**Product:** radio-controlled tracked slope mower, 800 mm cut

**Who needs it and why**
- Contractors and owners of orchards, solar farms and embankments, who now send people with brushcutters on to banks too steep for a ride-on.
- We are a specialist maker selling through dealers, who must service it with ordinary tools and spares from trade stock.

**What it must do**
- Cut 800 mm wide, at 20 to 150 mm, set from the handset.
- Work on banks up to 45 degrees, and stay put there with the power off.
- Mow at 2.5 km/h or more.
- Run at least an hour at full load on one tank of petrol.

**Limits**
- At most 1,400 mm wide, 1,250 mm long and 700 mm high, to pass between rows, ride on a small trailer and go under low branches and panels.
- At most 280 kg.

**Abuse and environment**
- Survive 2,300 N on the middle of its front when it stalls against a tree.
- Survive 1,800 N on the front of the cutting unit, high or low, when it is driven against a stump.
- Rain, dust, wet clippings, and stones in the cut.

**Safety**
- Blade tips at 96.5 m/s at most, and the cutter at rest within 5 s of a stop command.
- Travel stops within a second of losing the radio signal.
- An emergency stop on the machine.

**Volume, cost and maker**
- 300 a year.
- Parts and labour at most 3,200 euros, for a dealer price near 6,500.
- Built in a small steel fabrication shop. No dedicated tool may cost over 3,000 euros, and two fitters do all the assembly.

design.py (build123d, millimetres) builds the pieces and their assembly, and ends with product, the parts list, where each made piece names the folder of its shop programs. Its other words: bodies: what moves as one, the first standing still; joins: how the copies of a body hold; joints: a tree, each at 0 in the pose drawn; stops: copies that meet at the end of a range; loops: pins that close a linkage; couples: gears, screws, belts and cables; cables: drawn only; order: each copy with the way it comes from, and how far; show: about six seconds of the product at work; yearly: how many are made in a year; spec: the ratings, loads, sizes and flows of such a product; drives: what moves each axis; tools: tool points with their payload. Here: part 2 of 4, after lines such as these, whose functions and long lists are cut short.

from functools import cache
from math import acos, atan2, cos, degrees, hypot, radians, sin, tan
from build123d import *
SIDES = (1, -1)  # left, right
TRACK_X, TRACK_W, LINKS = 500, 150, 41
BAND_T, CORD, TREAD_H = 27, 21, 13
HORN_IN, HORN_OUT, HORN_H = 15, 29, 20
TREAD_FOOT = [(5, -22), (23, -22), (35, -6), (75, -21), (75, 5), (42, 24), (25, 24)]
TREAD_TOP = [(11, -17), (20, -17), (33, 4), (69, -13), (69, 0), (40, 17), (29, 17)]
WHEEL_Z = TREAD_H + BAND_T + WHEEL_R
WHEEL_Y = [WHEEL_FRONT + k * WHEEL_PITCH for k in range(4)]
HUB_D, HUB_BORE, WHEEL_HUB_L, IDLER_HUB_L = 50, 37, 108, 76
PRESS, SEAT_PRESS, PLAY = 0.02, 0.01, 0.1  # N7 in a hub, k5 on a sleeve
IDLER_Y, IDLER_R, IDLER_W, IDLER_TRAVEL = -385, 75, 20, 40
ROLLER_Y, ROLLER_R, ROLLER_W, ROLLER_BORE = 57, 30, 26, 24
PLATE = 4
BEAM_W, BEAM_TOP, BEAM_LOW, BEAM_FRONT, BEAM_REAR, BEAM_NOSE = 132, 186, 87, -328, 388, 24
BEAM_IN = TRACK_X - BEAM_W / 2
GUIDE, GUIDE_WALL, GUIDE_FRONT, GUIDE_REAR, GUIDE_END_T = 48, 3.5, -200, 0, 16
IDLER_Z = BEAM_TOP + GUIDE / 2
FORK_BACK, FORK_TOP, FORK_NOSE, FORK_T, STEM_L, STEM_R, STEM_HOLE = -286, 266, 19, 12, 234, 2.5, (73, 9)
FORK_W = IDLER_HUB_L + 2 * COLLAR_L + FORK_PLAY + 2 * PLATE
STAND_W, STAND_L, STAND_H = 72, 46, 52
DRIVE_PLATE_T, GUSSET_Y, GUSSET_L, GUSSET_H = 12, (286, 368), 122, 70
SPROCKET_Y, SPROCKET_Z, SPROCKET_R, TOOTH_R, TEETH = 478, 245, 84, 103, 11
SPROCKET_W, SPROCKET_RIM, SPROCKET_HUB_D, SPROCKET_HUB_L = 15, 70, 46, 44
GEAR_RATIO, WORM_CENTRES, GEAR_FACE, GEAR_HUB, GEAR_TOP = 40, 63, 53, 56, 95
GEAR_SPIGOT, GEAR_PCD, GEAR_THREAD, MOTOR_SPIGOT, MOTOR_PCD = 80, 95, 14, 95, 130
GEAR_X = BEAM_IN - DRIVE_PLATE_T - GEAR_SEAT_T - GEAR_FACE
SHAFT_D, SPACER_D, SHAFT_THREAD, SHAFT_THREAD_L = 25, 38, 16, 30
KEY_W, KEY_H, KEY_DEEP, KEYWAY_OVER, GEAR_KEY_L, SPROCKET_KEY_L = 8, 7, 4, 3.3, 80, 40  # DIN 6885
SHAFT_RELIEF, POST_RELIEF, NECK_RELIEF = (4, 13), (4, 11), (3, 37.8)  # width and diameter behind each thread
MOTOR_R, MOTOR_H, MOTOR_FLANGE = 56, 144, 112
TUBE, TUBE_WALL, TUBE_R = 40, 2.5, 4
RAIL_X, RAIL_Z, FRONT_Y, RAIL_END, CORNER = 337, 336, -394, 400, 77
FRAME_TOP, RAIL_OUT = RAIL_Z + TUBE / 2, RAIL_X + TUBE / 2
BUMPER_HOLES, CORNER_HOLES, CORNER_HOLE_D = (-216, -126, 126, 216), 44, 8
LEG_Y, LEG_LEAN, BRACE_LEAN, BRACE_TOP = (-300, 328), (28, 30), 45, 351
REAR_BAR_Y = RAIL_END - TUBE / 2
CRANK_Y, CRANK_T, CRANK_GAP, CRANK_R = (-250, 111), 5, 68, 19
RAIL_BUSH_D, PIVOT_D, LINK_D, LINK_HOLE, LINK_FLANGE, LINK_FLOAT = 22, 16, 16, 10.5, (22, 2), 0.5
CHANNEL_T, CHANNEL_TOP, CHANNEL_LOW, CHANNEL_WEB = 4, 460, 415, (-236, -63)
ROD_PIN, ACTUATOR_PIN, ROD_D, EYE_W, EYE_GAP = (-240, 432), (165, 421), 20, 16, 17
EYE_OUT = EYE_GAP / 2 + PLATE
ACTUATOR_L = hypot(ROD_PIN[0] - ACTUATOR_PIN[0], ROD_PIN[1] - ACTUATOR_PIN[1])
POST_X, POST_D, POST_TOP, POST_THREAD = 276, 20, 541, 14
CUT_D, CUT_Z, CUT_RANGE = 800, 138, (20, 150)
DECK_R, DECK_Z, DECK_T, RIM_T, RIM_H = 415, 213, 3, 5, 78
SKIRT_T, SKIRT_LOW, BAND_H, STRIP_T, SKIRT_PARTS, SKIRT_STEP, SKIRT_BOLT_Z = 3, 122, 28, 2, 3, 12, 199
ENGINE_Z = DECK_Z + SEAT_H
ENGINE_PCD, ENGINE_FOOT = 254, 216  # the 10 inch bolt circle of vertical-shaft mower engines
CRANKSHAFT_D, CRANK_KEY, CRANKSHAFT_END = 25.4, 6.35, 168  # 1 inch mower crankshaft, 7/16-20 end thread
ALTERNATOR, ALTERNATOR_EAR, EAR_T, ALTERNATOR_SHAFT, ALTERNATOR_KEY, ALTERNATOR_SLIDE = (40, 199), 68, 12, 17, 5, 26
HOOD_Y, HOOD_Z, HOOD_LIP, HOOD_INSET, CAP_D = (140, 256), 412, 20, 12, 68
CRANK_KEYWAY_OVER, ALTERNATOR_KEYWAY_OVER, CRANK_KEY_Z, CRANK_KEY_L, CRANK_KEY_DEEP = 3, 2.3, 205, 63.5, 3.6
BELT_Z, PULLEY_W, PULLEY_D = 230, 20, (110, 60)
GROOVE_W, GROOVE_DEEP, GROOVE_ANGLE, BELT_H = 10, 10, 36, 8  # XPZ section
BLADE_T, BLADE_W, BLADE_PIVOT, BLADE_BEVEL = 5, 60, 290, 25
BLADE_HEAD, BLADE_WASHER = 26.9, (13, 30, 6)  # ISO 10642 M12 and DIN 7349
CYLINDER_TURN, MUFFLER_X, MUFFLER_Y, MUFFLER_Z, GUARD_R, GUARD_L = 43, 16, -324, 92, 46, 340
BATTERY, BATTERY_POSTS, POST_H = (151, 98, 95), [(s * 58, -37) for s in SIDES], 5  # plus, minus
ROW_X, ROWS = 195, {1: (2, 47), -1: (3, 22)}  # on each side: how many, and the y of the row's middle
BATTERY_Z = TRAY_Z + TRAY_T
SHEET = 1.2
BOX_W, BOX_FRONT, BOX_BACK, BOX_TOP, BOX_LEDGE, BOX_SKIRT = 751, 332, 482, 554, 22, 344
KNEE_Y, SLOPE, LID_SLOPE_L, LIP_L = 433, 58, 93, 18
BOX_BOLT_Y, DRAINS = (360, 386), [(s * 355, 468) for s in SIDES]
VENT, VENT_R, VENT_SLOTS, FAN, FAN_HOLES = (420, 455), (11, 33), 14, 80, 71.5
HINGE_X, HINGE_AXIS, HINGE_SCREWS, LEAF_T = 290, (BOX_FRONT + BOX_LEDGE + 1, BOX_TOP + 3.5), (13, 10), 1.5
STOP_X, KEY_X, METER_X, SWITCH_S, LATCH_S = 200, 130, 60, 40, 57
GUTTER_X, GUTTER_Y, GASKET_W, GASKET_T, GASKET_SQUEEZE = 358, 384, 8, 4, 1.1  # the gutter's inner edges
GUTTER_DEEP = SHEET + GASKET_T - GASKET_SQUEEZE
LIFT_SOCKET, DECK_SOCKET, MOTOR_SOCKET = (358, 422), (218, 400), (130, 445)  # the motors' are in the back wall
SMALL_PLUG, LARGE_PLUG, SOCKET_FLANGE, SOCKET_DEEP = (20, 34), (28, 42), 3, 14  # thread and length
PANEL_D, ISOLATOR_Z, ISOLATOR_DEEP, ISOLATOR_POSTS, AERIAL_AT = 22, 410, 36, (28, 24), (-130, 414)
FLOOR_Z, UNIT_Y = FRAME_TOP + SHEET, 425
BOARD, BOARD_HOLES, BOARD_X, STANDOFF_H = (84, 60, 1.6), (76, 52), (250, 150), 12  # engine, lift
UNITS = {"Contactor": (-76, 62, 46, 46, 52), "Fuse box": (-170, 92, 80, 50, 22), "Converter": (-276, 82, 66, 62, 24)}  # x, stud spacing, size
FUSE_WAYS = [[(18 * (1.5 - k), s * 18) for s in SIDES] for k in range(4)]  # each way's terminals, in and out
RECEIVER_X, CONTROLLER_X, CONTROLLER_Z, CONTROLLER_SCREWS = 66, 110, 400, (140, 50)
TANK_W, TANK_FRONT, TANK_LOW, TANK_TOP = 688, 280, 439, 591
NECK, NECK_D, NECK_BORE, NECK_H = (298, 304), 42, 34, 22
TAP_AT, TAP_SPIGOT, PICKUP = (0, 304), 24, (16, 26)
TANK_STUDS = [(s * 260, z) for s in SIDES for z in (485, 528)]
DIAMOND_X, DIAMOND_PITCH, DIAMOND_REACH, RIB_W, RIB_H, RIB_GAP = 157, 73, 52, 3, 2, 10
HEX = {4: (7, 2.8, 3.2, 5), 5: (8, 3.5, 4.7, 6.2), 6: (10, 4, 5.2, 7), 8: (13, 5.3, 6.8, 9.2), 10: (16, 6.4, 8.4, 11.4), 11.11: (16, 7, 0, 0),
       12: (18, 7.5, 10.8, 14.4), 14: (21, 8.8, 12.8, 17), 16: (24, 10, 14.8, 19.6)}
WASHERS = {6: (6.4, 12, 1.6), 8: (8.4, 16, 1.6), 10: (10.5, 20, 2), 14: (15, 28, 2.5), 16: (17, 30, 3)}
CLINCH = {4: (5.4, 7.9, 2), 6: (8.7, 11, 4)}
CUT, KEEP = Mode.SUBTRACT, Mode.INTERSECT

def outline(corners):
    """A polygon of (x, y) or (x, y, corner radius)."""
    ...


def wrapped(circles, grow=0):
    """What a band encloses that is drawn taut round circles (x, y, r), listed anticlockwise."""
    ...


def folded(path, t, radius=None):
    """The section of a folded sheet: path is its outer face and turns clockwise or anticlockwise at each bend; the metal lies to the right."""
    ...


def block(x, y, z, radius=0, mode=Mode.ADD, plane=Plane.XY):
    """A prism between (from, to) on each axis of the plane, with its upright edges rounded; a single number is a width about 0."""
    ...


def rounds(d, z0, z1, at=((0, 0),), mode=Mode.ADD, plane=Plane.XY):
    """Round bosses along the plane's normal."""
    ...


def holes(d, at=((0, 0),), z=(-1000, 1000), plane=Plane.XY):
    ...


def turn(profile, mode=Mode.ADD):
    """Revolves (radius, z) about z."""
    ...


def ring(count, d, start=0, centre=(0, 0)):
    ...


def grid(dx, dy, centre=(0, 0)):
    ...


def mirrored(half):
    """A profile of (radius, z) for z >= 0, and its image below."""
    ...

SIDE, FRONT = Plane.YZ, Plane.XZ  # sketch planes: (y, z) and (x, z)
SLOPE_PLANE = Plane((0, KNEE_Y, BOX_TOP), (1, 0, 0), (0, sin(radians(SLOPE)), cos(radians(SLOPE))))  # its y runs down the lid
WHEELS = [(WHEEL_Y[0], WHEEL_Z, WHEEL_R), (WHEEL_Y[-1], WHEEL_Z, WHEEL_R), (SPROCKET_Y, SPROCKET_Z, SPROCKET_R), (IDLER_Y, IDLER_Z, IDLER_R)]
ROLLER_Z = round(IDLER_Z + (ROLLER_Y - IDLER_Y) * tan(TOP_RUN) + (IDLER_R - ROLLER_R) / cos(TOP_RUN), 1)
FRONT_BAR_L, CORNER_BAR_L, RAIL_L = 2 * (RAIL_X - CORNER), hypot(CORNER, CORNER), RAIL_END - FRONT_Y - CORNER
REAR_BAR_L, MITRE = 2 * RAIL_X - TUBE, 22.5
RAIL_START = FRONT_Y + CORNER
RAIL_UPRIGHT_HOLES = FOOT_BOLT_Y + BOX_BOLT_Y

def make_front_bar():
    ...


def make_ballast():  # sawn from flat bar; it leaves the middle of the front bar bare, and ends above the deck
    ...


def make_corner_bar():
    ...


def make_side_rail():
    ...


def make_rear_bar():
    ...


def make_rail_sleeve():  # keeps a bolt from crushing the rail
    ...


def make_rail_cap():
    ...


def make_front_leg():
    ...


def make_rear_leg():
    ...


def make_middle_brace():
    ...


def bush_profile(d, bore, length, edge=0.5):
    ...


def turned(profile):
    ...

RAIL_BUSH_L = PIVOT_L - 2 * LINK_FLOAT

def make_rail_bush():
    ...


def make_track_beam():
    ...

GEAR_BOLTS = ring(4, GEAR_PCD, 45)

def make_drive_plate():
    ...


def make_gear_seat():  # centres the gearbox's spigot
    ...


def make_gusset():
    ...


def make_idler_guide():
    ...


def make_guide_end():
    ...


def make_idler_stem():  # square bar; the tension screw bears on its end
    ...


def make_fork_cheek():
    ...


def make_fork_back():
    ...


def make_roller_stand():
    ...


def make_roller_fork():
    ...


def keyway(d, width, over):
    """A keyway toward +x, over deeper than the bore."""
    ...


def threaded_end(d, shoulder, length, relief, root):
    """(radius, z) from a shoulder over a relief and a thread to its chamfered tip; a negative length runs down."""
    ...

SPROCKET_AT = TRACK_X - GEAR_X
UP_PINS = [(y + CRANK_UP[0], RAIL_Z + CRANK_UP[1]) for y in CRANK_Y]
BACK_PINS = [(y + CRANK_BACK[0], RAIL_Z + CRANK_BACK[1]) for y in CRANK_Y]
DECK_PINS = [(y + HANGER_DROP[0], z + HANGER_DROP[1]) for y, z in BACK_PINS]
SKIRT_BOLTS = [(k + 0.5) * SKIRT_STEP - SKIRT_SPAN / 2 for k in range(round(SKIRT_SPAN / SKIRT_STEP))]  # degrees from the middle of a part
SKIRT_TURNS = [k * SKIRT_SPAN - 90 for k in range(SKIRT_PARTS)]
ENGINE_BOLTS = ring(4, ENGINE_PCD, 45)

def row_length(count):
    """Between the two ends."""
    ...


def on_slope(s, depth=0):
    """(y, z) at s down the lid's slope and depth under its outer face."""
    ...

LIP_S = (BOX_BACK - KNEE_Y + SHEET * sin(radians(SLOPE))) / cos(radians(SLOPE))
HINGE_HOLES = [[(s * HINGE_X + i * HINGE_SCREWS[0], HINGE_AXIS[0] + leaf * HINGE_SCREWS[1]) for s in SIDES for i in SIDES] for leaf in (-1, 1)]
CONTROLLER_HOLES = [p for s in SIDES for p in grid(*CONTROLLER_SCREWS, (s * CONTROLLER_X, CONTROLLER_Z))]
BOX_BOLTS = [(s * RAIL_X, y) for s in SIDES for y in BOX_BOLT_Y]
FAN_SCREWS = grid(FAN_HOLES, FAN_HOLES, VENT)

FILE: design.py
PANEL_HOLES = [(0, LATCH_S)] + [(x, SWITCH_S) for x in (STOP_X, KEY_X, METER_X)]
LIFT_SOCKETS, DECK_SOCKETS, MOTOR_SOCKETS = ([(s * x, z) for s in SIDES] for x, z in (LIFT_SOCKET, DECK_SOCKET, MOTOR_SOCKET))
STANDOFFS = [p for x in BOARD_X for p in grid(*BOARD_HOLES, (x, UNIT_Y))]
UNIT_STUDS = [(x + s * apart / 2, UNIT_Y) for x, apart, *_ in UNITS.values() for s in SIDES]


def under_roof(front, deep):
    """A line so deep under the lid's outer face, from the y given to the back wall."""
    return [(front, BOX_TOP - deep), (KNEE_Y - deep * tan(radians(SLOPE / 2)), BOX_TOP - deep), on_slope((BOX_BACK - KNEE_Y + deep * sin(radians(SLOPE))) / cos(radians(SLOPE)), deep)]


def make_box_front():
    with BuildPart() as front:
        extrude(SIDE * folded([(BOX_FRONT, FRAME_TOP), (BOX_FRONT, BOX_TOP), (BOX_FRONT + BOX_LEDGE, BOX_TOP)], SHEET), BOX_W / 2, both=True)
        holes(SMALL_PLUG[0] + 0.4, LIFT_SOCKETS, plane=FRONT)
        holes(LARGE_PLUG[0] + 0.4, DECK_SOCKETS, plane=FRONT)
        holes(6.6, TANK_STUDS, plane=FRONT)
        holes(4.5, CONTROLLER_HOLES, plane=FRONT)
        holes(CLINCH[4][0], HINGE_HOLES[0])
    return front.part


def make_box_floor():
    with BuildPart() as floor:
        path = [on_slope(LIP_S - LIP_L, SHEET), on_slope(LIP_S, SHEET), (BOX_BACK, FRAME_TOP), (BOX_FRONT + SHEET, FRAME_TOP)]
        extrude(SIDE * folded(path, SHEET), BOX_W / 2, both=True)
        for d, places in ((9, BOX_BOLTS), (4.2, STANDOFFS), (4, UNIT_STUDS), (6, DRAINS)):
            holes(d, places, (FRAME_TOP, FLOOR_Z))
        holes(LARGE_PLUG[0] + 0.4, MOTOR_SOCKETS, plane=FRONT)
        holes(PANEL_D + 0.4, [(0, ISOLATOR_Z)], plane=FRONT)
        for s in SIDES:  # the gutter runs out through these notches
            block((s * (GUTTER_X - 0.3), s * BOX_W), (KNEE_Y, BOX_BACK), (under_roof(KNEE_Y, GUTTER_DEEP + SHEET)[2][1], BOX_TOP), mode=CUT)
    return floor.part


def make_box_end():
    petal = wrapped([(VENT_R[0] + 1, 0, 1.2), (VENT_R[1], 0, 4)])
    with BuildPart() as end:
        with BuildSketch(SIDE):
            add(outline([(BOX_FRONT, BOX_SKIRT, 2), (BOX_BACK, BOX_SKIRT, 2), (*on_slope((BOX_BACK - KNEE_Y) / cos(radians(SLOPE))), 3), (KNEE_Y, BOX_TOP, 3), (BOX_FRONT, BOX_TOP, 3)]))
            with Locations(VENT), PolarLocations(0, VENT_SLOTS):
                add(petal, mode=CUT)
        extrude(amount=SHEET / 2, both=True)
        holes(4.5, FAN_SCREWS, plane=SIDE)
    return end.part


def make_box_lid():
    with BuildPart() as lid:
        extrude(SIDE * folded([(HINGE_AXIS[0] + 1, BOX_TOP), (KNEE_Y, BOX_TOP), on_slope(LID_SLOPE_L)], SHEET), BOX_W / 2 - 1, both=True)
        holes(CLINCH[4][0], HINGE_HOLES[1])
        holes(PANEL_D + 0.4, PANEL_HOLES, (-5, 5), SLOPE_PLANE)
        holes(PANEL_D + 0.4, [AERIAL_AT])
    return lid.part


def make_box_gutter():  # lies under the lid's three open seams, and leads what gets into them out at the back
    with BuildPart() as gutter:
        extrude(SIDE * folded(under_roof(BOX_FRONT + SHEET, GUTTER_DEEP), SHEET), BOX_W / 2, both=True)
        block(2 * GUTTER_X, (GUTTER_Y, 2 * BOX_BACK), (FRAME_TOP, BOX_TOP), 2, CUT)
    return gutter.part


def make_relay_board():
    with BuildPart() as board:
        block(BOARD[0], BOARD[1], (0, BOARD[2]))
        holes(3.2, grid(*BOARD_HOLES))
    return board.part


TANK_MID, TANK_H = (TANK_LOW + TANK_TOP) / 2, TANK_TOP - TANK_LOW


def make_tank_shell():
    edge = TANK_FRONT + SHEET
    with BuildPart() as shell:
        extrude(SIDE * folded([(edge, TANK_TOP), (BOX_FRONT, TANK_TOP), (BOX_FRONT, TANK_LOW), (edge, TANK_LOW)], SHEET), TANK_W / 2 - SHEET, both=True)
        holes(NECK_BORE, [NECK], (TANK_MID, TANK_TOP))
        holes(11, [TAP_AT], (TANK_LOW, TANK_MID))
    return shell.part


def make_tank_end():
    with BuildPart() as end:
        edge = TANK_FRONT + SHEET
        extrude(SIDE * outline([(edge, TANK_LOW), (BOX_FRONT, TANK_LOW, 2 * SHEET), (BOX_FRONT, TANK_TOP, 2 * SHEET), (edge, TANK_TOP)]), SHEET / 2, both=True)
    return end.part


# Two sets of three interlocked diamonds. Each side is a rib: (x, y, angle, length); it stops short of corners and crossings
RIBS = [(s * DIAMOND_X + k * DIAMOND_PITCH + i * run / 2, j * (DIAMOND_REACH - run / 2), -45 * i * j, round(hypot(run, run) - 2 * RIB_GAP + RIB_W))
        for s in SIDES for k in (-1, 0, 1) for i in SIDES for j in SIDES for run in [DIAMOND_REACH if i == k else DIAMOND_PITCH / 2]]


def make_tank_front():
    with BuildPart() as front:
        block(TANK_W, TANK_H, (-SHEET, 0))
        for base, mode in ((0, Mode.ADD), (-SHEET, CUT)):
            with BuildSketch(Plane.XY.offset(base)):
                for x, y, angle, length in RIBS:
                    with Locations((x, y)):
                        SlotOverall(length + 2 * RIB_H, RIB_W + 2 * RIB_H, rotation=angle)
            extrude(amount=RIB_H, taper=45, mode=mode)
    return front.part


NECK_THREAD, NECK_THREAD_L = 40, 12  # M40 x 1.5
TANK_NECK = [(NECK_BORE / 2, 0), (NECK_D / 2, 0), (NECK_D / 2, NECK_H - NECK_THREAD_L),
             *threaded_end(NECK_THREAD, NECK_H - NECK_THREAD_L, NECK_THREAD_L, *NECK_RELIEF), (NECK_BORE / 2, NECK_H)]


def make_tank_neck():
    return turned(TANK_NECK)


# ---------------------------------------------------------------- standard parts

def hexagon(flats, z0, z1):
    """A hexagon with its corners chamfered; the first feature of a bolt or nut."""
    corner, edge = flats / cos(radians(30)) / 2, flats * 0.06
    extrude(Pos(0, 0, z0) * outline(ring(6, 2 * corner)), z1 - z0)
    turn([(0, z0), (flats / 2 - 0.05, z0), (corner + 0.05, z0 + edge), (corner + 0.05, z1 - edge), (flats / 2 - 0.05, z1), (0, z1)], KEEP)


def shank(d, length):
    turn([(0, 0), (d / 2, 0), (d / 2, 0.5 - length), (d / 2 - 0.5, -length), (0, -length)])


@cache
def make_bolt(d, length):
    with BuildPart() as bolt:
        hexagon(HEX[d][0], 0, HEX[d][1])
        shank(d, length)
    return bolt.part


@cache
def make_nut(d, lock=True):
    flats, _, height, whole = HEX[d]
    with BuildPart() as nut:
        hexagon(flats, 0, height)
        if lock:
            turn([(0, height), (0.47 * flats, height), (0.4 * flats, whole), (0, whole)])
        holes(d)
    return nut.part


@cache
def make_washer(d):
    bore, outside, t = WASHERS[d]
    return turned([(bore / 2, 0), (outside / 2, 0), (outside / 2, t), (bore / 2, t)])


@cache
def make_clinch_nut(d):
    shank_d, body, height = CLINCH[d]
    return turned([(d / 2, -0.9), (shank_d / 2, -0.9), (shank_d / 2, 0), (body / 2, 0), (body / 2, height), (d / 2, height)])


@cache
def make_cap_screw(length):  # M8
    with BuildPart() as screw:
        turn([(0, 0), (6.5, 0), (6.5, 7.2), (5.8, 8), (0, 8)])
        extrude(Pos(0, 0, 3.6) * outline(ring(6, 6.9)), 5, mode=CUT)
        shank(8, length)
    return screw.part


def make_sunk_screw(d, length):
    with BuildPart() as screw:
        turn([(0, 0), (BLADE_HEAD / 2, 0), (d / 2, (d - BLADE_HEAD) / 2), (0, (d - BLADE_HEAD) / 2)])
        shank(d, length)
        extrude(outline(ring(6, 9.2)), 4.3, (0, 0, -1), mode=CUT)
    return screw.part


COACH_NECK, COACH_L = 2.8, 30


def make_coach_bolt():  # M8
    with BuildPart() as bolt:
        turn([(0, 0), (9, 0), (9, 1), (4.5, 4, 6), (0, 4)])
        block(8, 8, (-COACH_NECK, 0), 0.8)
        shank(8, COACH_L)
    return bolt.part


def make_shoulder_screw():  # 8 x 25, with an M6 thread
    with BuildPart() as screw:
        turn([(0, 0), (6.5, 0), (6.5, 5), (6, 5.5), (0, 5.5)])
        extrude(Pos(0, 0, 2.2) * outline(ring(6, 4.6)), 5, mode=CUT)
        shank(8, 2 * EYE_OUT)
        shank(6, 2 * EYE_OUT + 11)
    return screw.part


@cache
def make_pan_screw(d, length):
    head, height = {3: (5.6, 2.4), 4: (8, 3.1), 5: (9.5, 3.7)}[d]
    with BuildPart() as screw:
        turn([(0, 0), (head / 2, 0), (head / 2, 0.45 * height), (0.3 * head, height), (0, height)])
        block(head / 2, d / 5, (height / 2, height), mode=CUT)
        block(d / 5, head / 2, (height / 2, height), mode=CUT)
        shank(d, length)
    return screw.part


@cache
def make_ring(bore, outside, width):
    """A washer, a standoff or, without a bore, a stud."""
    return turned([(bore / 2, 0), (outside / 2, 0), (outside / 2, width), (bore / 2, width)])


@cache
def make_bearing_ring(bearing, outer):
    bore, outside, width, between = bearing
    return turned(bush_profile(outside, between + 0.1, width, 0.4) if outer else bush_profile(between, bore, width, 0.4))


@cache
def make_key(width, height, length):
    """A parallel key along z, standing on x = 0."""
    with BuildPart() as key:
        with BuildSketch(SIDE):
            SlotOverall(length, width, rotation=90)
        extrude(amount=height)
    return key.part


def make_panel_nut(d):
    with BuildPart() as nut:
        hexagon(d + 5, 0, 4)
        holes(d)
    return nut.part


PLUG_NOSE = 10


def make_socket(d, length):
    """A round panel socket on z = 0. A keyway clocks its plug, whose ring screws on to its nose."""
    nose = SOCKET_FLANGE + PLUG_NOSE
    with BuildPart() as socket:
        turn([(0, -SOCKET_DEEP), (d / 2, -SOCKET_DEEP), (d / 2, 0), (d / 2 + 3, 0), (d / 2 + 3, SOCKET_FLANGE), (d / 2, SOCKET_FLANGE), (d / 2, nose),
              (d / 2 - 2.5, nose), (d / 2 - 3, nose - 0.5), (d / 2 - 3, SOCKET_FLANGE), (0, SOCKET_FLANGE)])
        block((0, d / 2 - 1.5), 3, (SOCKET_FLANGE, nose), mode=CUT)
    return socket.part


def make_plug(d, length):
    """Its contacts and its coupling ring are drawn as one"""
    nose, grip = SOCKET_FLANGE + PLUG_NOSE, d / 2 + 3
    with BuildPart() as plug:
        turn([(0, SOCKET_FLANGE + 1), (d / 2 - 3.2, SOCKET_FLANGE + 1), (d / 2 - 3.2, nose), (d / 2, nose), (d / 2, SOCKET_FLANGE + 1), (grip, SOCKET_FLANGE + 1),
              (grip, nose + 5), (d / 2, nose + 7), (d / 2 - 1, length, 2), (0, length)])
        holes(3, ring(12, 2 * grip + 1.5), (0, nose + 7))
    return plug.part


# ---------------------------------------------------------------- bought units: track and its drive

def make_track():
    cord = wrapped(WHEELS, CORD).outer_wire()
    start = cord.param_at_point((SPROCKET_Y + SPROCKET_R + CORD, SPROCKET_Z, 0))

    def at_link(k):
        """On the band's inner face: x across, y along, z outward."""
        u = (start + k / LINKS) % 1
        point, way = cord.position_at(u), cord.tangent_at(u)
        out = Vector(0, way.Y, -way.X)
        return Location(Plane(Vector(0, point.X, point.Y) - out * CORD, (1, 0, 0), out))

    bars = []
    for s in SIDES:
        with BuildPart() as bar:
            loft([Pos(0, 0, z) * outline([(s * x, -y) for x, y in corners]) for z, corners in ((BAND_T - 4, TREAD_FOOT), (BAND_T + TREAD_H, TREAD_TOP))], ruled=True)
        bars.append(bar.part)
    with BuildPart() as horn:
        loft([Pos(0, 0, z) * outline([(-w, -l), (w, -l), (w, l), (-w, l)]) for z, w, l in ((-HORN_H, 4, 4), (2, (HORN_OUT - HORN_IN) / 2, 8))], ruled=True)
    with BuildPart() as track:
        extrude(SIDE * wrapped(WHEELS, BAND_T), TRACK_W / 2 + 0.5, both=True)
        extrude(SIDE * wrapped(WHEELS), TRACK_W, both=True, mode=CUT)
        chamfer([e for f in track.faces().filter_by(Axis.X) for e in f.inner_wires()[0].edges()], 13)
        with Locations([at_link(k) * Pos(0, 0, 8) for k in range(LINKS)]):
            Box(SPROCKET_W + 2, 38, 25, mode=CUT)  # pockets between the cores, for the sprocket's teeth
        add([at_link(k + 0.25 * s) * bar for s, bar in zip(SIDES, bars) for k in range(LINKS)]
            + [at_link(k + 0.5) * Pos(s * (HORN_IN + HORN_OUT) / 2, 0, 0) * horn.part for s in SIDES for k in range(LINKS)])
        block(400, 2000, (-20, 0), mode=CUT)
    return track.part


WORM_D, GEAR_WHEEL_D, MOTOR_SHAFT, MOTOR_GLAND = 36, 89, 19, (86, 45)  # the gland's nose, inboard of the axis and over the flange
MOTOR_BOLTS = ring(4, MOTOR_PCD, 45)


def make_gearbox_case():
    worm = [(0, WORM_CENTRES)]
    with BuildPart() as case:
        block((-69, 96), 138, 90, 14, plane=SIDE)
        for x in range(-45, 46, 15):
            block((-72, 102), 144, (x - 2.5, x + 2.5), 8, plane=SIDE)
        rounds(110, -GEAR_FACE, GEAR_FACE, plane=SIDE)
        rounds(GEAR_SPIGOT, -GEAR_FACE - 3, GEAR_FACE + 3, plane=SIDE)
        rounds(70, 60, GEAR_TOP - 12, worm)
        block(MOTOR_FLANGE, (WORM_CENTRES - MOTOR_FLANGE / 2, WORM_CENTRES + MOTOR_FLANGE / 2), (GEAR_TOP - 14, GEAR_TOP), 10)
        holes(45.1, plane=SIDE)
        holes(GEAR_WHEEL_D + 6, z=(-20.2, 20.2), plane=SIDE)
        holes(30.1, worm, (-60, GEAR_TOP))
        holes(MOTOR_SPIGOT + PLAY, worm, (GEAR_TOP - 5, GEAR_TOP))
        holes(WORM_D + 6, worm, (-40.2, 40.2))
        holes(8, [(x, y + WORM_CENTRES) for x, y in MOTOR_BOLTS], (GEAR_TOP - 14, GEAR_TOP))
        for s in SIDES:
            holes(8, GEAR_BOLTS, (s * (GEAR_FACE - GEAR_THREAD), s * GEAR_FACE), SIDE)
    return case.part


def make_gearbox_wheel():
    with BuildPart() as wheel:
        turn(mirrored([(GEAR_WHEEL_D / 2, 12), (32, 12), (32, 20), (22.5, 20), (22.5, GEAR_HUB), (SHAFT_D / 2 + 1, GEAR_HUB), (SHAFT_D / 2, GEAR_HUB - 1)]))
        keyway(SHAFT_D, KEY_W, KEYWAY_OVER)
    return wheel.part


def make_gearbox_worm():
    with BuildPart() as worm:
        turn([(0, -58), (15, -58), (15, -40), (WORM_D / 2, -40), (WORM_D / 2, 40), (15, 40), (15, GEAR_TOP - 6), (0, GEAR_TOP - 6)])
        holes(MOTOR_SHAFT, z=(GEAR_TOP - 42, GEAR_TOP))
        block((0, 12.3), 6, (GEAR_TOP - 42, GEAR_TOP), mode=CUT)
    return worm.part


def make_motor_case():
    with BuildPart() as case:
        block(MOTOR_FLANGE, MOTOR_FLANGE, (0, 10), 10)
        rounds(MOTOR_SPIGOT, -4, 0)
        with BuildSketch(Plane.XY.offset(10)):
            Circle(MOTOR_R - 8)
            with PolarLocations(MOTOR_R - 6, 32):
                Rectangle(8, 3.5)
        extrude(amount=94)
        rounds(8, 24, 98, ring(4, 2 * MOTOR_R - 9, 45))  # ribs under the cowl's screws
        block((-70, -40), 60, (25, 65), 4)  # terminal box with its gland
        rounds(22, -MOTOR_GLAND[0], -70, [(0, MOTOR_GLAND[1])], plane=SIDE)
        holes(88, z=(8, 98))
        holes(MOTOR_SHAFT + 1.1)
        holes(9, MOTOR_BOLTS)
    return case.part


def make_motor_stator():
    return turned([(27, 14), (44, 14), (44, 92), (27, 92)])


def make_motor_rotor():
    with BuildPart() as rotor:
        turn([(0, -38), (MOTOR_SHAFT / 2, -38), (MOTOR_SHAFT / 2, 0), (10, 0), (10, 8.2), (16, 8.2), (16, 16), (26, 16), (26, 90), (16, 90), (16, 97.8), (10, 97.8), (10, 128), (0, 128)])
        block((0, 12), 6, (-36, -8))
    return rotor.part


def make_motor_brake():
    return turned([(10.5, 104), (42, 104), (42, 130), (10.5, 130)])


def make_motor_cowl():
    with BuildPart() as cowl:
        turn([(0, MOTOR_H), (MOTOR_R - 10, MOTOR_H, 10), (MOTOR_R, MOTOR_H - 16, 14), (MOTOR_R, 98), (MOTOR_R - 1.9, 98), (MOTOR_R - 1.9, 104), (MOTOR_R - 4, 104),
              (MOTOR_R - 4, MOTOR_H - 16), (MOTOR_R - 13, MOTOR_H - 2), (0, MOTOR_H - 2)])
        for a in (0, 90, 180, 270):
            rounds(7, MOTOR_R - 1, MOTOR_R + 1.5, [(0, 106)], plane=SIDE.rotated((0, 0, a + 45)))
        holes(24, z=(MOTOR_H - 1, MOTOR_H))  # the seam of the plug over the shaft's end
        rounds(21, MOTOR_H - 1, MOTOR_H)
    return cowl.part


# ---------------------------------------------------------------- bought units: lift actuator (along z from its rear eye, motor toward +y)

def make_actuator_case():
    with BuildPart() as case:
        extrude(Pos(0, 0, 16) * wrapped([(0, 0, 17), (0, 42, 21)]), 24)
        rounds(40, 40, 140, [(0, 42)])
        rounds(42, 132, 144, [(0, 42)])
        rounds(16, 144, 147, [(0, 42)])
        rounds(5.5, 144, 146, ring(2, 30, 45, (0, 42)))  # the end cap's screws
        rounds(41.5, 40, 46, [(0, 42)])
        block(EYE_W, 20, (0, 16))
        rounds(20, -EYE_W / 2, EYE_W / 2, plane=SIDE)
        holes(8.2, plane=SIDE)
    return case.part


def make_actuator_tube():
    with BuildPart() as barrel:
        block(30, 30, (40, 285), 9)
        holes(ROD_D + 0.2, z=(100, 285))
    return barrel.part


def make_actuator_rod():
    with BuildPart() as rod:
        turn([(0, 190), (ROD_D / 2, 190), (ROD_D / 2, ACTUATOR_L + 8), (ROD_D / 2 - 2, ACTUATOR_L + 10), (0, ACTUATOR_L + 10)])
        for s in SIDES:
            block((s * EYE_W / 2, s * ROD_D), ROD_D, (ACTUATOR_L - 32, ACTUATOR_L + 10), mode=CUT)
        holes(8.2, [(0, ACTUATOR_L)], plane=SIDE)
    return rod.part


# ---------------------------------------------------------------- bought units: engine (z = 0 at its foot) and alternator

CYLINDER = Plane.XY.rotated((0, 0, CYLINDER_TURN))  # the cylinder points along its -y
CYLINDER_END = FRONT.rotated((0, 0, CYLINDER_TURN))
SHROUD_PLAN = [(0, 0, 126), (-80, -150, 34), (104, -160, 24), (138, -62, 24)]
SHROUD_TOP = [(0, 0, 113), (-66, -154, 30), (76, -164, 20), (96, -72, 12)]
SHROUD_Z, STARTER_AT, FAN_R, DIPSTICK = (202, 260, 296), (138, 12), 92, (52, 196)
SHROUD_SCREWS = [(23.5, -95), (48, 0), (184.5, 120)]  # the way that each faces, and its place along that wall


@cache
def make_engine_block():
    with BuildPart() as crankcase:
        block(ENGINE_FOOT, ENGINE_FOOT, (0, 14), 18)
        turn([(0, 14), (96, 14), (108, 50), (108, 190), (104, SHROUD_Z[0]), (0, SHROUD_Z[0])])
        with BuildSketch(Plane.XY.offset(120)):
            with PolarLocations(110, 13, 75, 150):
                Rectangle(14, 5)
        extrude(amount=SHROUD_Z[0] - 120)
        block(84, (-245, -90), (116, 192), 8, plane=CYLINDER)
        for y in range(-236, -110, 12):
            block(110, (104, SHROUD_Z[0]), (-y - 2, -y + 2), 10, plane=CYLINDER_END)
        rounds(16, 90, 165, [(DIPSTICK[0], DIPSTICK[1] - 14)], plane=SIDE)  # the dipstick's tube, and its ring
        rounds(26, 163, 169, [DIPSTICK], plane=SIDE)
        holes(15, [DIPSTICK], (130, 170), SIDE)
        rounds(16, 40, 70, [(-177, 176)], plane=SIDE.rotated((0, 0, CYLINDER_TURN)))  # spark plug cap
        holes(35.1)
        holes(150, z=(40.8, 150.2))
        holes(8, ENGINE_BOLTS, (0, 14))
        rounds(74, 90, 160, [(0, 60)], plane=SIDE.rotated((0, 0, 250)))  # oil filter
    return crankcase.part


def make_crankshaft():  # with its flywheel and fan
    end, shoulder = CRANKSHAFT_END - ENGINE_Z, BELT_Z + PULLEY_W / 2 - ENGINE_Z
    with BuildPart() as shaft:
        turn([(0, end), (CRANKSHAFT_D / 2 - 1, end), (CRANKSHAFT_D / 2 - PRESS, end + 1), (CRANKSHAFT_D / 2 - PRESS, shoulder), (17.5, shoulder), (17.5, 41), (60, 41), (60, 70), (17.5, 70),
              (17.5, 120), (60, 120), (60, 150), (17.5, 150), (17.5, 212), (98, 212), (98, 250), (0, 250)])
        with BuildSketch(Plane.XY.offset(250)):
            with PolarLocations(72, 14):
                Rectangle(44, 3, rotation=25)
        extrude(amount=30)
        holes(11.11, z=(end, end + 32))
        add(Pos(CRANKSHAFT_D / 2 - CRANK_KEY_DEEP, 0, CRANK_KEY_Z - ENGINE_Z) * make_key(CRANK_KEY, CRANK_KEY, CRANK_KEY_L), mode=CUT)
    return shaft.part


@cache
def make_engine_shroud():
    low, shoulder, top = SHROUD_Z
    with BuildPart() as shroud:
        for wall, mode in ((0, Mode.ADD), (3, CUT)):
            between = lambda f: [tuple(a + f * (b - a) for a, b in zip(p, q)) for p, q in zip(SHROUD_PLAN, SHROUD_TOP)]
            loft([Pos(0, 0, z) * wrapped(between(f), -wall) for z, f in ((low + wall, 0), (shoulder, 0), (shoulder + 8, 0.08), (top - 6 - wall / 2, 0.7), (top - wall, 1))], ruled=True, mode=mode)
            if not wall:
                with Locations((*STARTER_AT, low)):
                    Cylinder(36, 30, align=(Align.CENTER, Align.CENTER, Align.MIN))
                with Locations((*STARTER_AT, low + 30)):
                    Cone(36, 4, 30, align=(Align.CENTER, Align.CENTER, Align.MIN))
        holes(2 * FAN_R, z=(top - 10, top))
        holes(2 * FAN_R + 12, z=(low, low + 5))
        for y in (-132, -148, -164):  # ribs in the crown
            block((-70, 30), (y - 3, y + 3), (top - 1, top + 2), 2)
        for s in (-84, 44):  # the seams of the crown's cover
            block((s - 0.6, s + 0.6), (-190, -104), (top - 0.8, top), mode=CUT)
        for angle, along in SHROUD_SCREWS:
            wall = SIDE.rotated((0, 0, angle)).offset(SHROUD_PLAN[0][2])
            rounds(13, -2, 1.5, [(along, low + 12)], plane=wall)
            extrude(wall * outline(ring(6, 9, 0, (along, low + 12))), 5.5, wall.z_dir)
    return shroud.part


def make_fan_ring():
    top = SHROUD_Z[2]
    return turned([(FAN_R, top), (FAN_R + 17, top), (FAN_R + 13, top + 8, 4), (FAN_R, top + 8)])


def make_fan_screen():
    with BuildPart() as screen:
        with BuildSketch(Plane.XY.offset(SHROUD_Z[2] + 4)):
            for r in range(FAN_R, 20, -9):
                Circle(r)
                Circle(r - 3.5, mode=CUT)
            Circle(20)
            with PolarLocations(FAN_R / 2 + 4, 12):
                Rectangle(FAN_R - 12, 4)
        extrude(amount=4)
    return screen.part


CLEANER_X, CLEANER_Y, CLEANER_Z = (-74, 116), (-284, -184), (229, 286, 312)


@cache
def make_air_cleaner():
    low, seam, top = CLEANER_Z
    with BuildPart() as cleaner:
        block(CLEANER_X, CLEANER_Y, (seam, top), 34)
        fillet(cleaner.edges().group_by(Axis.Z)[-1], 9)
        extrude(SIDE * outline([(CLEANER_Y[1] - 30, top), (CLEANER_Y[1], SHROUD_Z[2]), (CLEANER_Y[1], top)]), 200, both=True, mode=CUT)  # it slopes down to the shroud
        block((CLEANER_X[0] + 3, CLEANER_X[1] - 3), (CLEANER_Y[0] + 3, CLEANER_Y[1] - 1), (low, seam), 31)
        for x in (-46, 86):
            rounds(28, top, top + 4, [(x, -232)])
            block((x - 4, x + 4), (-246, -218), (top + 4, top + 14), 3)
    return cleaner.part


def make_valve_cover():
    with BuildPart() as cover:
        block(96, (126, 214), (245, 251), 14, plane=CYLINDER_END)
        loft([CYLINDER_END.offset(y) * outline([(-w, 170 - h, 14), (w, 170 - h, 14), (w, 170 + h, 14), (-w, 170 + h, 14)]) for y, w, h in ((251, 44, 41), (284, 43, 40), (290, 36, 37))], ruled=True)
        rounds(9, 251, 256, grid(84, 76, (0, 170)), plane=CYLINDER_END)
    return cover.part


PUMP_Z = 270


def make_pump_bracket():
    with BuildPart() as bracket:
        extrude(CYLINDER_END.offset(247) * outline([(-42, 214), (46, 214), (46, 228), (13, 304, 4), (-13, 304, 4), (-42, 228)]), 3, CYLINDER_END.z_dir)
        extrude(CYLINDER_END.offset(240) * outline([(-26, 214), (26, 214), (26, 240), (-26, 240)]), 20, CYLINDER_END.z_dir, mode=CUT)
        block(26, (301, 304), (215, 250), plane=CYLINDER_END)
        rounds(11, 250, 272, [(0, PUMP_Z + 28), (0, PUMP_Z - 28)], plane=CYLINDER_END)
        rounds(10, 250, 256, [(-29, PUMP_Z - 22), (29, PUMP_Z - 16)], plane=CYLINDER_END)
    return bracket.part


def make_fuel_pump():
    with BuildPart() as pump:
        rounds(44, 250, 274, [(0, PUMP_Z)], plane=CYLINDER_END)
        fillet(pump.edges().filter_by(GeomType.CIRCLE).sort_by(Axis(CYLINDER_END.origin, CYLINDER_END.z_dir))[-1], 4)
        rounds(14, 274, 277, [(0, PUMP_Z)], plane=CYLINDER_END)
    return pump.part

def make_carburettor():
    with BuildPart() as carburettor:
        block((-36, 50), (-268, -200), (168, CLEANER_Z[0]), 14)
        block((-24, 84), (-276, -262), (150, 172), 5)
        rounds(44, 136, 168, [(8, -232)])
        block((-30, 46), (-200, -110), (140, SHROUD_Z[0]), 6)  # intake pipe and heat shield
        rounds(36, 50, 84, [(-244, 205)], plane=SIDE)
        rounds(11, 268, 274, [(36, 208), (36, 184)], plane=FRONT)
        block((-150, -30), (-224, -196), (197, 199), 4)  # throttle plate, with its cable clamp
        rounds(10, 199, 204, [(-136, -210)])
        add(make_engine_block(), mode=CUT)
    return carburettor.part


def make_regulator():
    with BuildPart() as regulator:
        block((-84, -36), (-254, -226), (134, 208), 8)
        chamfer(regulator.edges().group_by(Axis.Z)[-1], 6)
        for z in range(142, 200, 12):
            block((-76, -44), (-264, -254), (z, z + 5))
    return regulator.part


def make_starter():
    with BuildPart() as starter:
        with Locations((*STARTER_AT, 0)):
            add(turned([(0, 84), (22, 84), (25, 88), (25, 166), (25.5, 168), (25.5, SHROUD_Z[0]), (0, SHROUD_Z[0])]))
        add(make_engine_block(), mode=CUT)
    return starter.part


def make_muffler():
    axis = [(MUFFLER_Y, MUFFLER_Z)]
    with BuildPart() as muffler:
        rounds(2 * GUARD_R - 14, -GUARD_L / 2 + 2, GUARD_L / 2 - 2, axis, plane=SIDE)
        holes(2 * GUARD_R - 17, axis, (-GUARD_L / 2 + 4, GUARD_L / 2 - 4), SIDE)
        rounds(28, 176, -MUFFLER_Y - 30, [(135, MUFFLER_Z - 3)], plane=FRONT)  # exhaust pipe
        rounds(34, MUFFLER_Z - 20, 104, [(135, -176)])
        extrude(Pos(0, 0, 99) * wrapped([(107, -176, 8), (135, -177, 18), (163, -176, 8), (135, -175, 18)]), 5, (0, 0, 1))  # its flange and nuts
        rounds(11, 93, 99, ring(2, 56, 0, (135, -176)))
    return muffler.part


def make_muffler_guard():
    axis = [(MUFFLER_Y, MUFFLER_Z)]
    with BuildPart() as guard:
        rounds(2 * GUARD_R, -GUARD_L / 2, GUARD_L / 2, axis, plane=SIDE)
        holes(2 * GUARD_R - 3, axis, (-GUARD_L / 2 + 2, GUARD_L / 2 - 2), SIDE)
        block(GUARD_L + 2, (MUFFLER_Y + 24, MUFFLER_Y + 60), (0, MUFFLER_Z + 26), mode=CUT)
        with BuildSketch(Plane.XY.offset(MUFFLER_Z + 12)):
            with Locations([(s * 84, MUFFLER_Y - 22) for s in SIDES]), GridLocations(11, 0, 12, 1):
                Rectangle(4.5, 36)
        extrude(amount=GUARD_R, mode=CUT)
        with BuildSketch(SIDE.offset(GUARD_L / 2 - 2)) as fan:
            with Locations(axis), PolarLocations(25, 13, 45, 292.5):
                Rectangle(26, 3)
        extrude(amount=2, mode=CUT)
        extrude(Pos(-GUARD_L + 2, 0, 0) * fan.sketch, 2, mode=CUT)
        block((10, 78), (MUFFLER_Z + 32, 150), (-MUFFLER_Y - 34, -MUFFLER_Y - 31), 8, plane=FRONT)
        rounds(13, -MUFFLER_Y - 31, -MUFFLER_Y - 26, [(26, 141), (62, 141)], plane=FRONT)
        for x, lean in ((0, 64), (GUARD_L / 2 - 24, 0), (24 - GUARD_L / 2, 0)):  # its screws
            rounds(9, GUARD_R - 1, GUARD_R + 2.5, plane=Plane(Pos(x, MUFFLER_Y, MUFFLER_Z) * Rot(lean, 0, 0)))
    return guard.part


def make_muffler_bracket():
    with BuildPart() as bracket:
        y = MUFFLER_Y + 34
        extrude(Pos(0, 0, MUFFLER_Z + 33) * folded([(172, y + 22), (130, y), (-18, y)], 2), 27)
        block((-18, 84), (y + 1, -276), (150, 152))
    return bracket.part


def make_alternator_case():
    with BuildPart() as case:
        extrude(wrapped([(-ALTERNATOR_EAR, 0, 10), (0, -1, 48), (ALTERNATOR_EAR, 0, 10), (0, 1, 48)]), EAR_T, (0, 0, 1))
        with BuildSketch(Plane.XY.offset(EAR_T)):
            Circle(46)
            with PolarLocations(48, 24):
                Rectangle(8, 4)
        extrude(amount=HOOD_Z - ENGINE_Z - 22)
        rounds(50, HOOD_Z - ENGINE_Z - 10, HOOD_Z - ENGINE_Z + 10)
        holes(22.1, z=(0, 140))
        holes(62, z=(19.8, 120.2))
        holes(9, ring(2, 2 * ALTERNATOR_EAR))
    return case.part


def make_alternator_rotor():
    shoulder = BELT_Z + PULLEY_W / 2 - ENGINE_Z
    with BuildPart() as rotor:
        turn([(0, shoulder - PULLEY_W + 0.5), (ALTERNATOR_SHAFT / 2 - PRESS, shoulder - PULLEY_W + 0.5), (ALTERNATOR_SHAFT / 2 - PRESS, shoulder), (11, shoulder), (11, 20), (30, 20), (30, 120), (11, 120), (11, 138), (0, 138)])
        block((0, ALTERNATOR_SHAFT / 2 + 2), ALTERNATOR_KEY, (shoulder - PULLEY_W + 2, shoulder - 2))
        holes(8, z=(shoulder - PULLEY_W, shoulder - 2))
    return rotor.part


def make_alternator_cap():
    low = HOOD_Z - ENGINE_Z + 10
    with BuildPart() as cap:
        turn([(0, low), (CAP_D / 2 - 5, low), (CAP_D / 2, low + 7), (CAP_D / 2, low + 16, 3), (CAP_D / 2 - 8, low + 16), (CAP_D / 2 - 10, low + 13), (0, low + 13)])
        holes(6, ring(12, CAP_D + 3), (low, low + 11))
    return cap.part


def make_belt():
    pulleys = [(0, 0, PULLEY_D[0] / 2), (*ALTERNATOR, PULLEY_D[1] / 2)]
    inner = GROOVE_W / 2 - BELT_H * tan(radians(GROOVE_ANGLE / 2))
    with BuildPart() as belt:
        extrude(wrapped(pulleys), GROOVE_W / 2, both=True)
        loft([Pos(0, 0, z) * wrapped(pulleys, grow) for z, grow in ((-GROOVE_W / 2, -0.01), (-inner, -BELT_H), (inner, -BELT_H), (GROOVE_W / 2, -0.01))], ruled=True, mode=CUT)
    return belt.part


# ---------------------------------------------------------------- bought units: tank and box fittings

def make_fuel_cap():
    low, top = NECK_H - 9, NECK_H + 7
    with BuildPart() as cap:
        turn([(NECK_THREAD / 2, low), (24, low), (24, low + 3), (30, low + 3, 2), (30, low + 10, 3), (16, top - 2), (15, top), (0, top), (0, NECK_H), (NECK_THREAD / 2, NECK_H)])
        holes(12, ring(8, 68))
    return cap.part


def make_cap_key():
    with BuildPart() as key:
        extrude(FRONT.offset(30) * outline([(-3, 22), (-3, 2), (-8, -2, 3), (-8, -18, 3), (-2, -20), (2, -48), (9, -46), (6, -19), (9, -16, 3), (9, -2, 3), (3, 2), (3, 22)]), 2, FRONT.z_dir)
        block(6, (-30, -27), (18, 22))
        add(make_fuel_cap(), mode=CUT)
    return key.part


def make_fuel_tap():  # with a sediment bowl, a filter, and a spigot inside the tank for the pick-up's hose
    with BuildPart() as tap:
        rounds(10, 0, 10)
        rounds(6, 10, TAP_SPIGOT)
        block(20, 20, (-18, 0), 3)
        rounds(22, -40, -18)
        rounds(8, 10, 26, [(0, -9)], plane=SIDE)
        block(6, (-16, -10), (-30, -4))
        holes(4.5, z=(-12, TAP_SPIGOT))
        holes(4.5, [(0, -9)], (0, 26), SIDE)
    return tap.part


def make_fuel_pickup():  # a weighted filter, which slides to the tank's low end on its limp hose
    d, length = PICKUP
    return turned([(0, 0), (d / 2, 0, 3), (d / 2, length - 8, 3), (2.5, length - 8), (2.5, length), (0, length)])


def make_hinge_leaf(moving):
    """Along x about its pin; it lies on the sheet 3.5 below."""
    way = 1 if moving else -1
    with BuildPart() as leaf:
        block(40, (way * 4, way * 16), (-3.5, LEAF_T - 3.5))
        for x0, x1 in ([(-7.8, 7.8)] if moving else [(-20, -8), (8, 20)]):
            rounds(7, x0, x1, plane=SIDE)
            block((x0, x1), (0, way * 4), (-3.5, LEAF_T - 3.5))
        rounds(3.1 if moving else 3, -20, 20, mode=CUT if moving else Mode.ADD, plane=SIDE)
        holes(4.5, [(s * HINGE_SCREWS[0], way * HINGE_SCREWS[1]) for s in SIDES])
    return leaf.part


def panel_unit(head, body):
    """A 22 mm panel unit: its head's profile over the panel, and its threaded body under it."""
    return turned([(0, -body), (10, -body), (10, -12), (PANEL_D / 2, -12), (PANEL_D / 2, 0), *head])


def make_stop_switch():
    return panel_unit([(27, 0), (27, 2), (15, 3), (15, 14), (0, 14)], 36)


def make_stop_button():
    return turned([(0, 14), (9, 14), (9, 18), (20, 18), (20, 24, 2), (12, 28), (0, 29)])


def make_key_switch():
    return panel_unit([(15, 0), (15, 8), (12, 11), (0, 11)], 36)


def make_voltmeter():
    return panel_unit([(15, 0), (15, 10), (14, 11), (0, 11)], 22)


def make_aerial():
    return panel_unit([(15, 0), (15, 3), (11, 14, 6), (0, 14)], 16)


def make_isolator():  # its body goes in from behind the wall, and its nut and key are outside
    with BuildPart() as isolator:
        block(48, 44, (-ISOLATOR_DEEP, 0), 6)
        rounds(PANEL_D, 0, 12)
        block(18, 6, (12, 30), 2)
        rounds(9, -ISOLATOR_DEEP - POST_H, -ISOLATOR_DEEP, grid(*ISOLATOR_POSTS))
    return isolator.part


def make_lid_gasket():
    with BuildPart() as gasket:
        path = under_roof(GUTTER_Y - GASKET_W, GUTTER_DEEP)[::-1]
        extrude(SIDE * folded([on_slope(LID_SLOPE_L, GUTTER_DEEP), *path[1:]], GASKET_T, 2 * SHEET), GUTTER_X + GASKET_W, both=True)
        block(2 * GUTTER_X, (GUTTER_Y, 2 * BOX_BACK), (FRAME_TOP, BOX_TOP), 2, CUT)
    return gasket.part


def make_latch_body():
    return turned([(5.05, -12), (PANEL_D / 2, -12), (PANEL_D / 2, 0), (14, 0), (12, 4), (5.05, 4)])


LATCH_DEEP = 14.6  # to the back of the cam


def make_latch_knob():
    with BuildPart() as knob:
        turn([(0, -12.1), (5, -12.1), (5, 4.1), (8, 4.1), (8, 6), (0, 6)])
        block(7, 7, (-LATCH_DEEP, -12.1))
        block(4, 26, (6, 20), 1.5)
        holes(5, z=(-LATCH_DEEP, -4))
    return knob.part


def make_latch_cam():  # the ramps on its tongue draw the lid down on the gasket
    reach, t, half, ramp = LIP_S - LATCH_S - LIP_L, 2.5, 8, (6, 1.6)
    with BuildPart() as cam:
        rounds(2 * half, -LATCH_DEEP, t - LATCH_DEEP)
        extrude(SIDE * outline([(0, t - LATCH_DEEP), (reach - 3.3, t - LATCH_DEEP), (reach - 3.3, -2 * SHEET), (reach + 9, -2 * SHEET), (reach + 9, -2 * SHEET - t),
                                (reach - 0.8, -2 * SHEET - t), (reach - 0.8, -LATCH_DEEP), (0, -LATCH_DEEP)]), half, both=True)
        extrude([FRONT * outline([(s * half, -2 * SHEET), (s * (half - ramp[0]), -2 * SHEET), (s * half, -2 * SHEET - ramp[1])]) for s in SIDES], reach + 9, (0, 1, 0), mode=CUT)
        block(7.1, 7.1, 100, mode=CUT)
    return cam.part


def make_fan():
    with BuildPart() as fan:
        block(FAN, FAN, (0, 25), 4)
        holes(FAN - 4)
        holes(4.5, grid(FAN_HOLES, FAN_HOLES))
        rounds(34, 1, 25)
        with BuildSketch(Plane.XY.offset(22)):
            with PolarLocations(28, 4, 45):
                Rectangle(24, 4)
        extrude(amount=3)
        with Locations([Rot(0, 0, 360 / 7 * k) * Pos(26, 0, 11) * Rot(40, 0, 0) for k in range(7)]):
            Box(20, 17, 1.2)
    return fan.part


BOOT, POST_FUSE, POST_SCREW_Z = (18, 8), (48, 18, 10), 3  # over the post's top


def make_battery():
    top = BATTERY[2] + POST_H
    with BuildPart() as battery:
        block(BATTERY[0], BATTERY[1], (0, BATTERY[2]), 3)
        chamfer(battery.edges().group_by(Axis.Z)[0], 1)
        rounds(10, BATTERY[2], top, BATTERY_POSTS)
        holes(5, BATTERY_POSTS, (top - 10, top))
    return battery.part


def make_post_boot():
    d, height = BOOT
    return turned([(4.9, -POST_H), (d / 2, -POST_H), (d / 2, height, 3), (0, height), (0, height - 2), (4.9, height - 2)])


def make_post_fuse():  # an insulated holder that is screwed straight on to a plus post; the lid over its screw isn't drawn
    length, width, height = POST_FUSE
    with BuildPart() as holder:
        block((width / 2 - length, width / 2), width, (-POST_H, height), 4)
        holes(10.6, z=(-POST_H, 0))
        holes(5.5)
        holes(14, z=(POST_SCREW_Z, height))
    return holder.part


def make_controller():  # its back is on z = 0
    with BuildPart() as controller:
        block(160, 70, (0, 22), 3)
        for y in range(-30, 31, 10):
            block(156, (y - 1.5, y + 1.5), (22, 30))
        holes(4, grid(*CONTROLLER_SCREWS), (0, 10))
    return controller.part


def make_box_unit(name):  # a case with two feet and its terminals
    _, apart, length, width, height = UNITS[name]
    with BuildPart() as unit:
        block(apart + 12, 18, (0, 3), 4)
        block(length, width, (0, height), 4)
        rounds(8, height, height + 5, sum(FUSE_WAYS, []) if name == "Fuse box" else ring(2, length / 2))
        holes(4.5, ring(2, apart))
    return unit.part


def make_receiver():
    with BuildPart() as receiver:
        block(47, 26, (0, 15), 2)
        block((-22, -14), 22, (9, 15), mode=CUT)
    return receiver.part


# ---------------------------------------------------------------- places

def up(z):
    return Pos(0, 0, z)


def across(s, x, y, z):
    """On the side s, with its z pointing away from the middle of the machine and its x to the rear."""
    return Location(Plane((s * x, y, z), (0, 1, 0), (s, 0, 0)))


def leaning(s, y, z, lean, offset=0):
    """A leg on the side s, from the rail's outer face down and outward."""
    way, out = Vector(s * sin(radians(lean)), 0, -cos(radians(lean))), Vector(s * cos(radians(lean)), 0, sin(radians(lean)))
    return Location(Plane(Vector(s * RAIL_OUT, y, z) - out * offset, way, way.cross(out)))


FLIP, REARWARD, ENDS = Rot(180, 0, 0), Rot(-90, 0, 0), (Location(), Rot(180, 0, 0))
HANDS = {1: Location(), -1: Rot(0, 0, 180)}
TRACK_AT = [Pos(s * TRACK_X, 0, 0) for s in SIDES]
RAIL_AT = [Pos(s * RAIL_X, 0, 0) for s in SIDES]
WHEEL_AT = [across(s, TRACK_X, y, WHEEL_Z) for s in SIDES for y in WHEEL_Y]
IDLER_AT = [across(s, TRACK_X, IDLER_Y, IDLER_Z) for s in SIDES]
AXLES = [(p, WHEEL_HUB_L / 2) for p in WHEEL_AT] + [(p, IDLER_HUB_L / 2) for p in IDLER_AT]
ROLLER_AT = [across(s, TRACK_X, ROLLER_Y, ROLLER_Z) for s in SIDES]
DRIVE_AT = [across(s, GEAR_X, SPROCKET_Y, SPROCKET_Z) for s in SIDES]
SHAFT_END_AT = [p * end for p in DRIVE_AT for end in (up(SPROCKET_AT + SPROCKET_HUB_L / 2), FLIP * up(GEAR_HUB))]
MOTOR_AT = [Pos(s * GEAR_X, SPROCKET_Y + WORM_CENTRES, SPROCKET_Z + GEAR_TOP) for s in SIDES]
PIVOT_AT = [across(s, RAIL_X, y, RAIL_Z) for s in SIDES for y in CRANK_Y]
CRANK_AT = [Pos(s * RAIL_X, y, RAIL_Z) for s in SIDES for y in CRANK_Y]
PIN_FACE = up(CRANK_GAP / 2 - LINK_FLOAT)
LINK_AT = ([(across(s, RAIL_X, *pin) * end * PIN_FACE, CHANNEL_T) for s in SIDES for pin in UP_PINS for end in ENDS]
           + [(across(s, RAIL_X, *pin) * PIN_FACE, CRANK_T) for pins in (BACK_PINS, DECK_PINS) for s in SIDES for pin in pins])
ACTUATOR_WAY = Vector(0, ROD_PIN[0] - ACTUATOR_PIN[0], ROD_PIN[1] - ACTUATOR_PIN[1]).normalized()
ACTUATOR_AT = [Location(Plane((s * RAIL_X, *ACTUATOR_PIN), (1, 0, 0), ACTUATOR_WAY)) for s in SIDES]
EYE_AT = [across(s, RAIL_X, *pin) for s in SIDES for pin in (ROD_PIN, ACTUATOR_PIN)]
POST_AT = [Pos(s * POST_X, 0, 0) for s in SIDES]
POST_END_AT = [p * end for end in (up(POST_TOP), up(DECK_Z - DECK_T) * FLIP) for p in POST_AT]
ENGINE_AT, ALTERNATOR_AT = up(ENGINE_Z), Pos(*ALTERNATOR, ENGINE_Z)
BLADE_AT = [hand * Pos(BLADE_PIVOT, 0, CUT_Z) for hand in HANDS.values()]
LID_AT, AERIAL_TOP, ISOLATOR_AT = Location(SLOPE_PLANE), Pos(*AERIAL_AT, BOX_TOP), Pos(0, BOX_BACK - SHEET, ISOLATOR_Z) * REARWARD
FAN_SCREW_AT = [across(s, BOX_W / 2, y, z) for s in SIDES for y, z in FAN_SCREWS]
LIFT_PLUG_AT, DECK_PLUG_AT = ([Pos(x, BOX_FRONT, z) * Rot(90, 0, 0) for x, z in places] for places in (LIFT_SOCKETS, DECK_SOCKETS))
MOTOR_PLUG_AT = [Pos(x, BOX_BACK, z) * REARWARD for x, z in MOTOR_SOCKETS]
ROW_AT = {s: Pos(s * ROW_X, y, 0) * HANDS[s] for s, (_, y) in ROWS.items()}
ROW_END_AT = [ROW_AT[s] * hand * Pos(0, row_length(count) / 2, 0) for s, (count, _) in ROWS.items() for hand in HANDS.values()]
BATTERY_AT = [ROW_AT[s] * Pos(0, (k - (count - 1) / 2) * BATTERY[0], BATTERY_Z) * Rot(0, 0, 90) for s, (count, _) in ROWS.items() for k in range(count)]
PLUS_AT, MINUS_AT = ([p * Pos(x, y, BATTERY[2] + POST_H) for p in BATTERY_AT] for x, y in BATTERY_POSTS)
FUSED, LINKED = (0, 1, 4), (2, 3)  # the batteries whose plus post carries a fuse, and those whose plus is linked to the next
SKIRT_BOLT_AT = [Rot(0, 0, a + b) * across(1, DECK_R, 0, SKIRT_BOLT_Z) for a in SKIRT_TURNS for b in SKIRT_BOLTS]
GEAR_BOLT_AT = [p * Pos(x, y, BEAM_IN - GEAR_X) for p in DRIVE_AT for x, y in GEAR_BOLTS]
TAP_SEAL = (10.7, 16, 1.5)
NECK_AT, TAP_Z = Pos(*NECK, TANK_TOP), TANK_LOW - HEX[10][2] - TAP_SEAL[2]
PICKUP_AT = Pos(NECK[0] + PICKUP[1] / 2, NECK[1], TANK_LOW + SHEET + PICKUP[0] / 2) * Rot(0, -90, 0)


def copies(piece, places):
    return [place * piece for place in places]


if __name__ == "__main__":
    assembly = Compound(children=[
        Pos(-FRONT_BAR_L / 2, FRONT_Y, RAIL_Z) * make_front_bar(),  # Front bar-1
        *copies(make_ballast(), [Pos(s * (BUMPER_HOLES[2] + BUMPER_HOLES[3]) / 2, FRONT_Y - TUBE / 2, RAIL_Z) for s in SIDES]),  # Ballast
        *copies(make_cap_screw(20), [Pos(x, FRONT_Y - TUBE / 2 + TUBE_WALL, RAIL_Z) * REARWARD for x in BUMPER_HOLES]),  # Ballast screw
        *copies(make_corner_bar(), [Pos(FRONT_BAR_L / 2, FRONT_Y, RAIL_Z) * Rot(0, 0, 45), Pos(-RAIL_X, RAIL_START, RAIL_Z) * Rot(0, 0, -45)]),  # Corner bar
        *copies(make_side_rail(), [p * Pos(0, RAIL_START, RAIL_Z) * Rot(0, 0, 90) * end for p, end in zip(RAIL_AT, ENDS)]),  # Side rail
        Pos(-REAR_BAR_L / 2, REAR_BAR_Y, RAIL_Z) * make_rear_bar(),  # Rear bar-1
        *copies(make_rail_cap(), [p * Pos(0, RAIL_END, RAIL_Z) * REARWARD for p in RAIL_AT]),  # Rail cap
        *copies(make_rail_bush(), [p * up(-RAIL_BUSH_L / 2) for p in PIVOT_AT]),  # Rail bush
        *copies(make_rail_sleeve(), [p * Pos(0, y, FRAME_TOP) for p in RAIL_AT for y in RAIL_UPRIGHT_HOLES]),  # Rail sleeve
        *copies(make_front_leg(), [leaning(s, LEG_Y[0], FRAME_TOP, LEG_LEAN[0], TUBE / 2) for s in SIDES]),  # Front leg
        *copies(make_rear_leg(), [leaning(s, LEG_Y[1], FRAME_TOP, LEG_LEAN[1], TUBE / 2) for s in SIDES]),  # Rear leg
        *copies(make_middle_brace(), [leaning(s, ROLLER_Y, BRACE_TOP - TUBE / 2 / sin(radians(BRACE_LEAN)), BRACE_LEAN) for s in SIDES]),  # Middle brace
        *copies(make_track_beam(), TRACK_AT),  # Track beam
        *copies(make_drive_plate(), [Pos(s * (BEAM_IN - DRIVE_PLATE_T / 2), 0, 0) for s in SIDES]),  # Drive plate
        *copies(make_gear_seat(), [p * up(GEAR_FACE) for p in DRIVE_AT]),  # Gear seat
        *copies(make_gusset(), [Pos(s * BEAM_IN, y, BEAM_TOP) * HANDS[s] for s in SIDES for y in GUSSET_Y]),  # Gusset
        *copies(make_idler_guide(), [p * Pos(0, GUIDE_FRONT, IDLER_Z) * Rot(0, 0, 90) for p in TRACK_AT]),  # Idler guide
        *copies(make_guide_end(), [p * Pos(0, GUIDE_REAR, IDLER_Z) * REARWARD for p in TRACK_AT]),  # Guide end
        *copies(make_roller_stand(), [p * Pos(0, ROLLER_Y, BEAM_TOP) for p in TRACK_AT]),  # Roller stand
        *copies(make_roller_fork(), [p * Pos(0, ROLLER_Y, BEAM_TOP + STAND_H) for p in TRACK_AT]),  # Roller fork
        *copies(make_fork_cheek(), [p * Pos(i * (FORK_W - PLATE) / 2, 0, 0) for p in TRACK_AT for i in SIDES]),  # Fork cheek
        *copies(make_fork_back(), TRACK_AT),  # Fork back
        *copies(make_idler_stem(), [p * Pos(0, FORK_BACK, IDLER_Z) * Rot(0, 0, 90) for p in TRACK_AT]),  # Idler stem
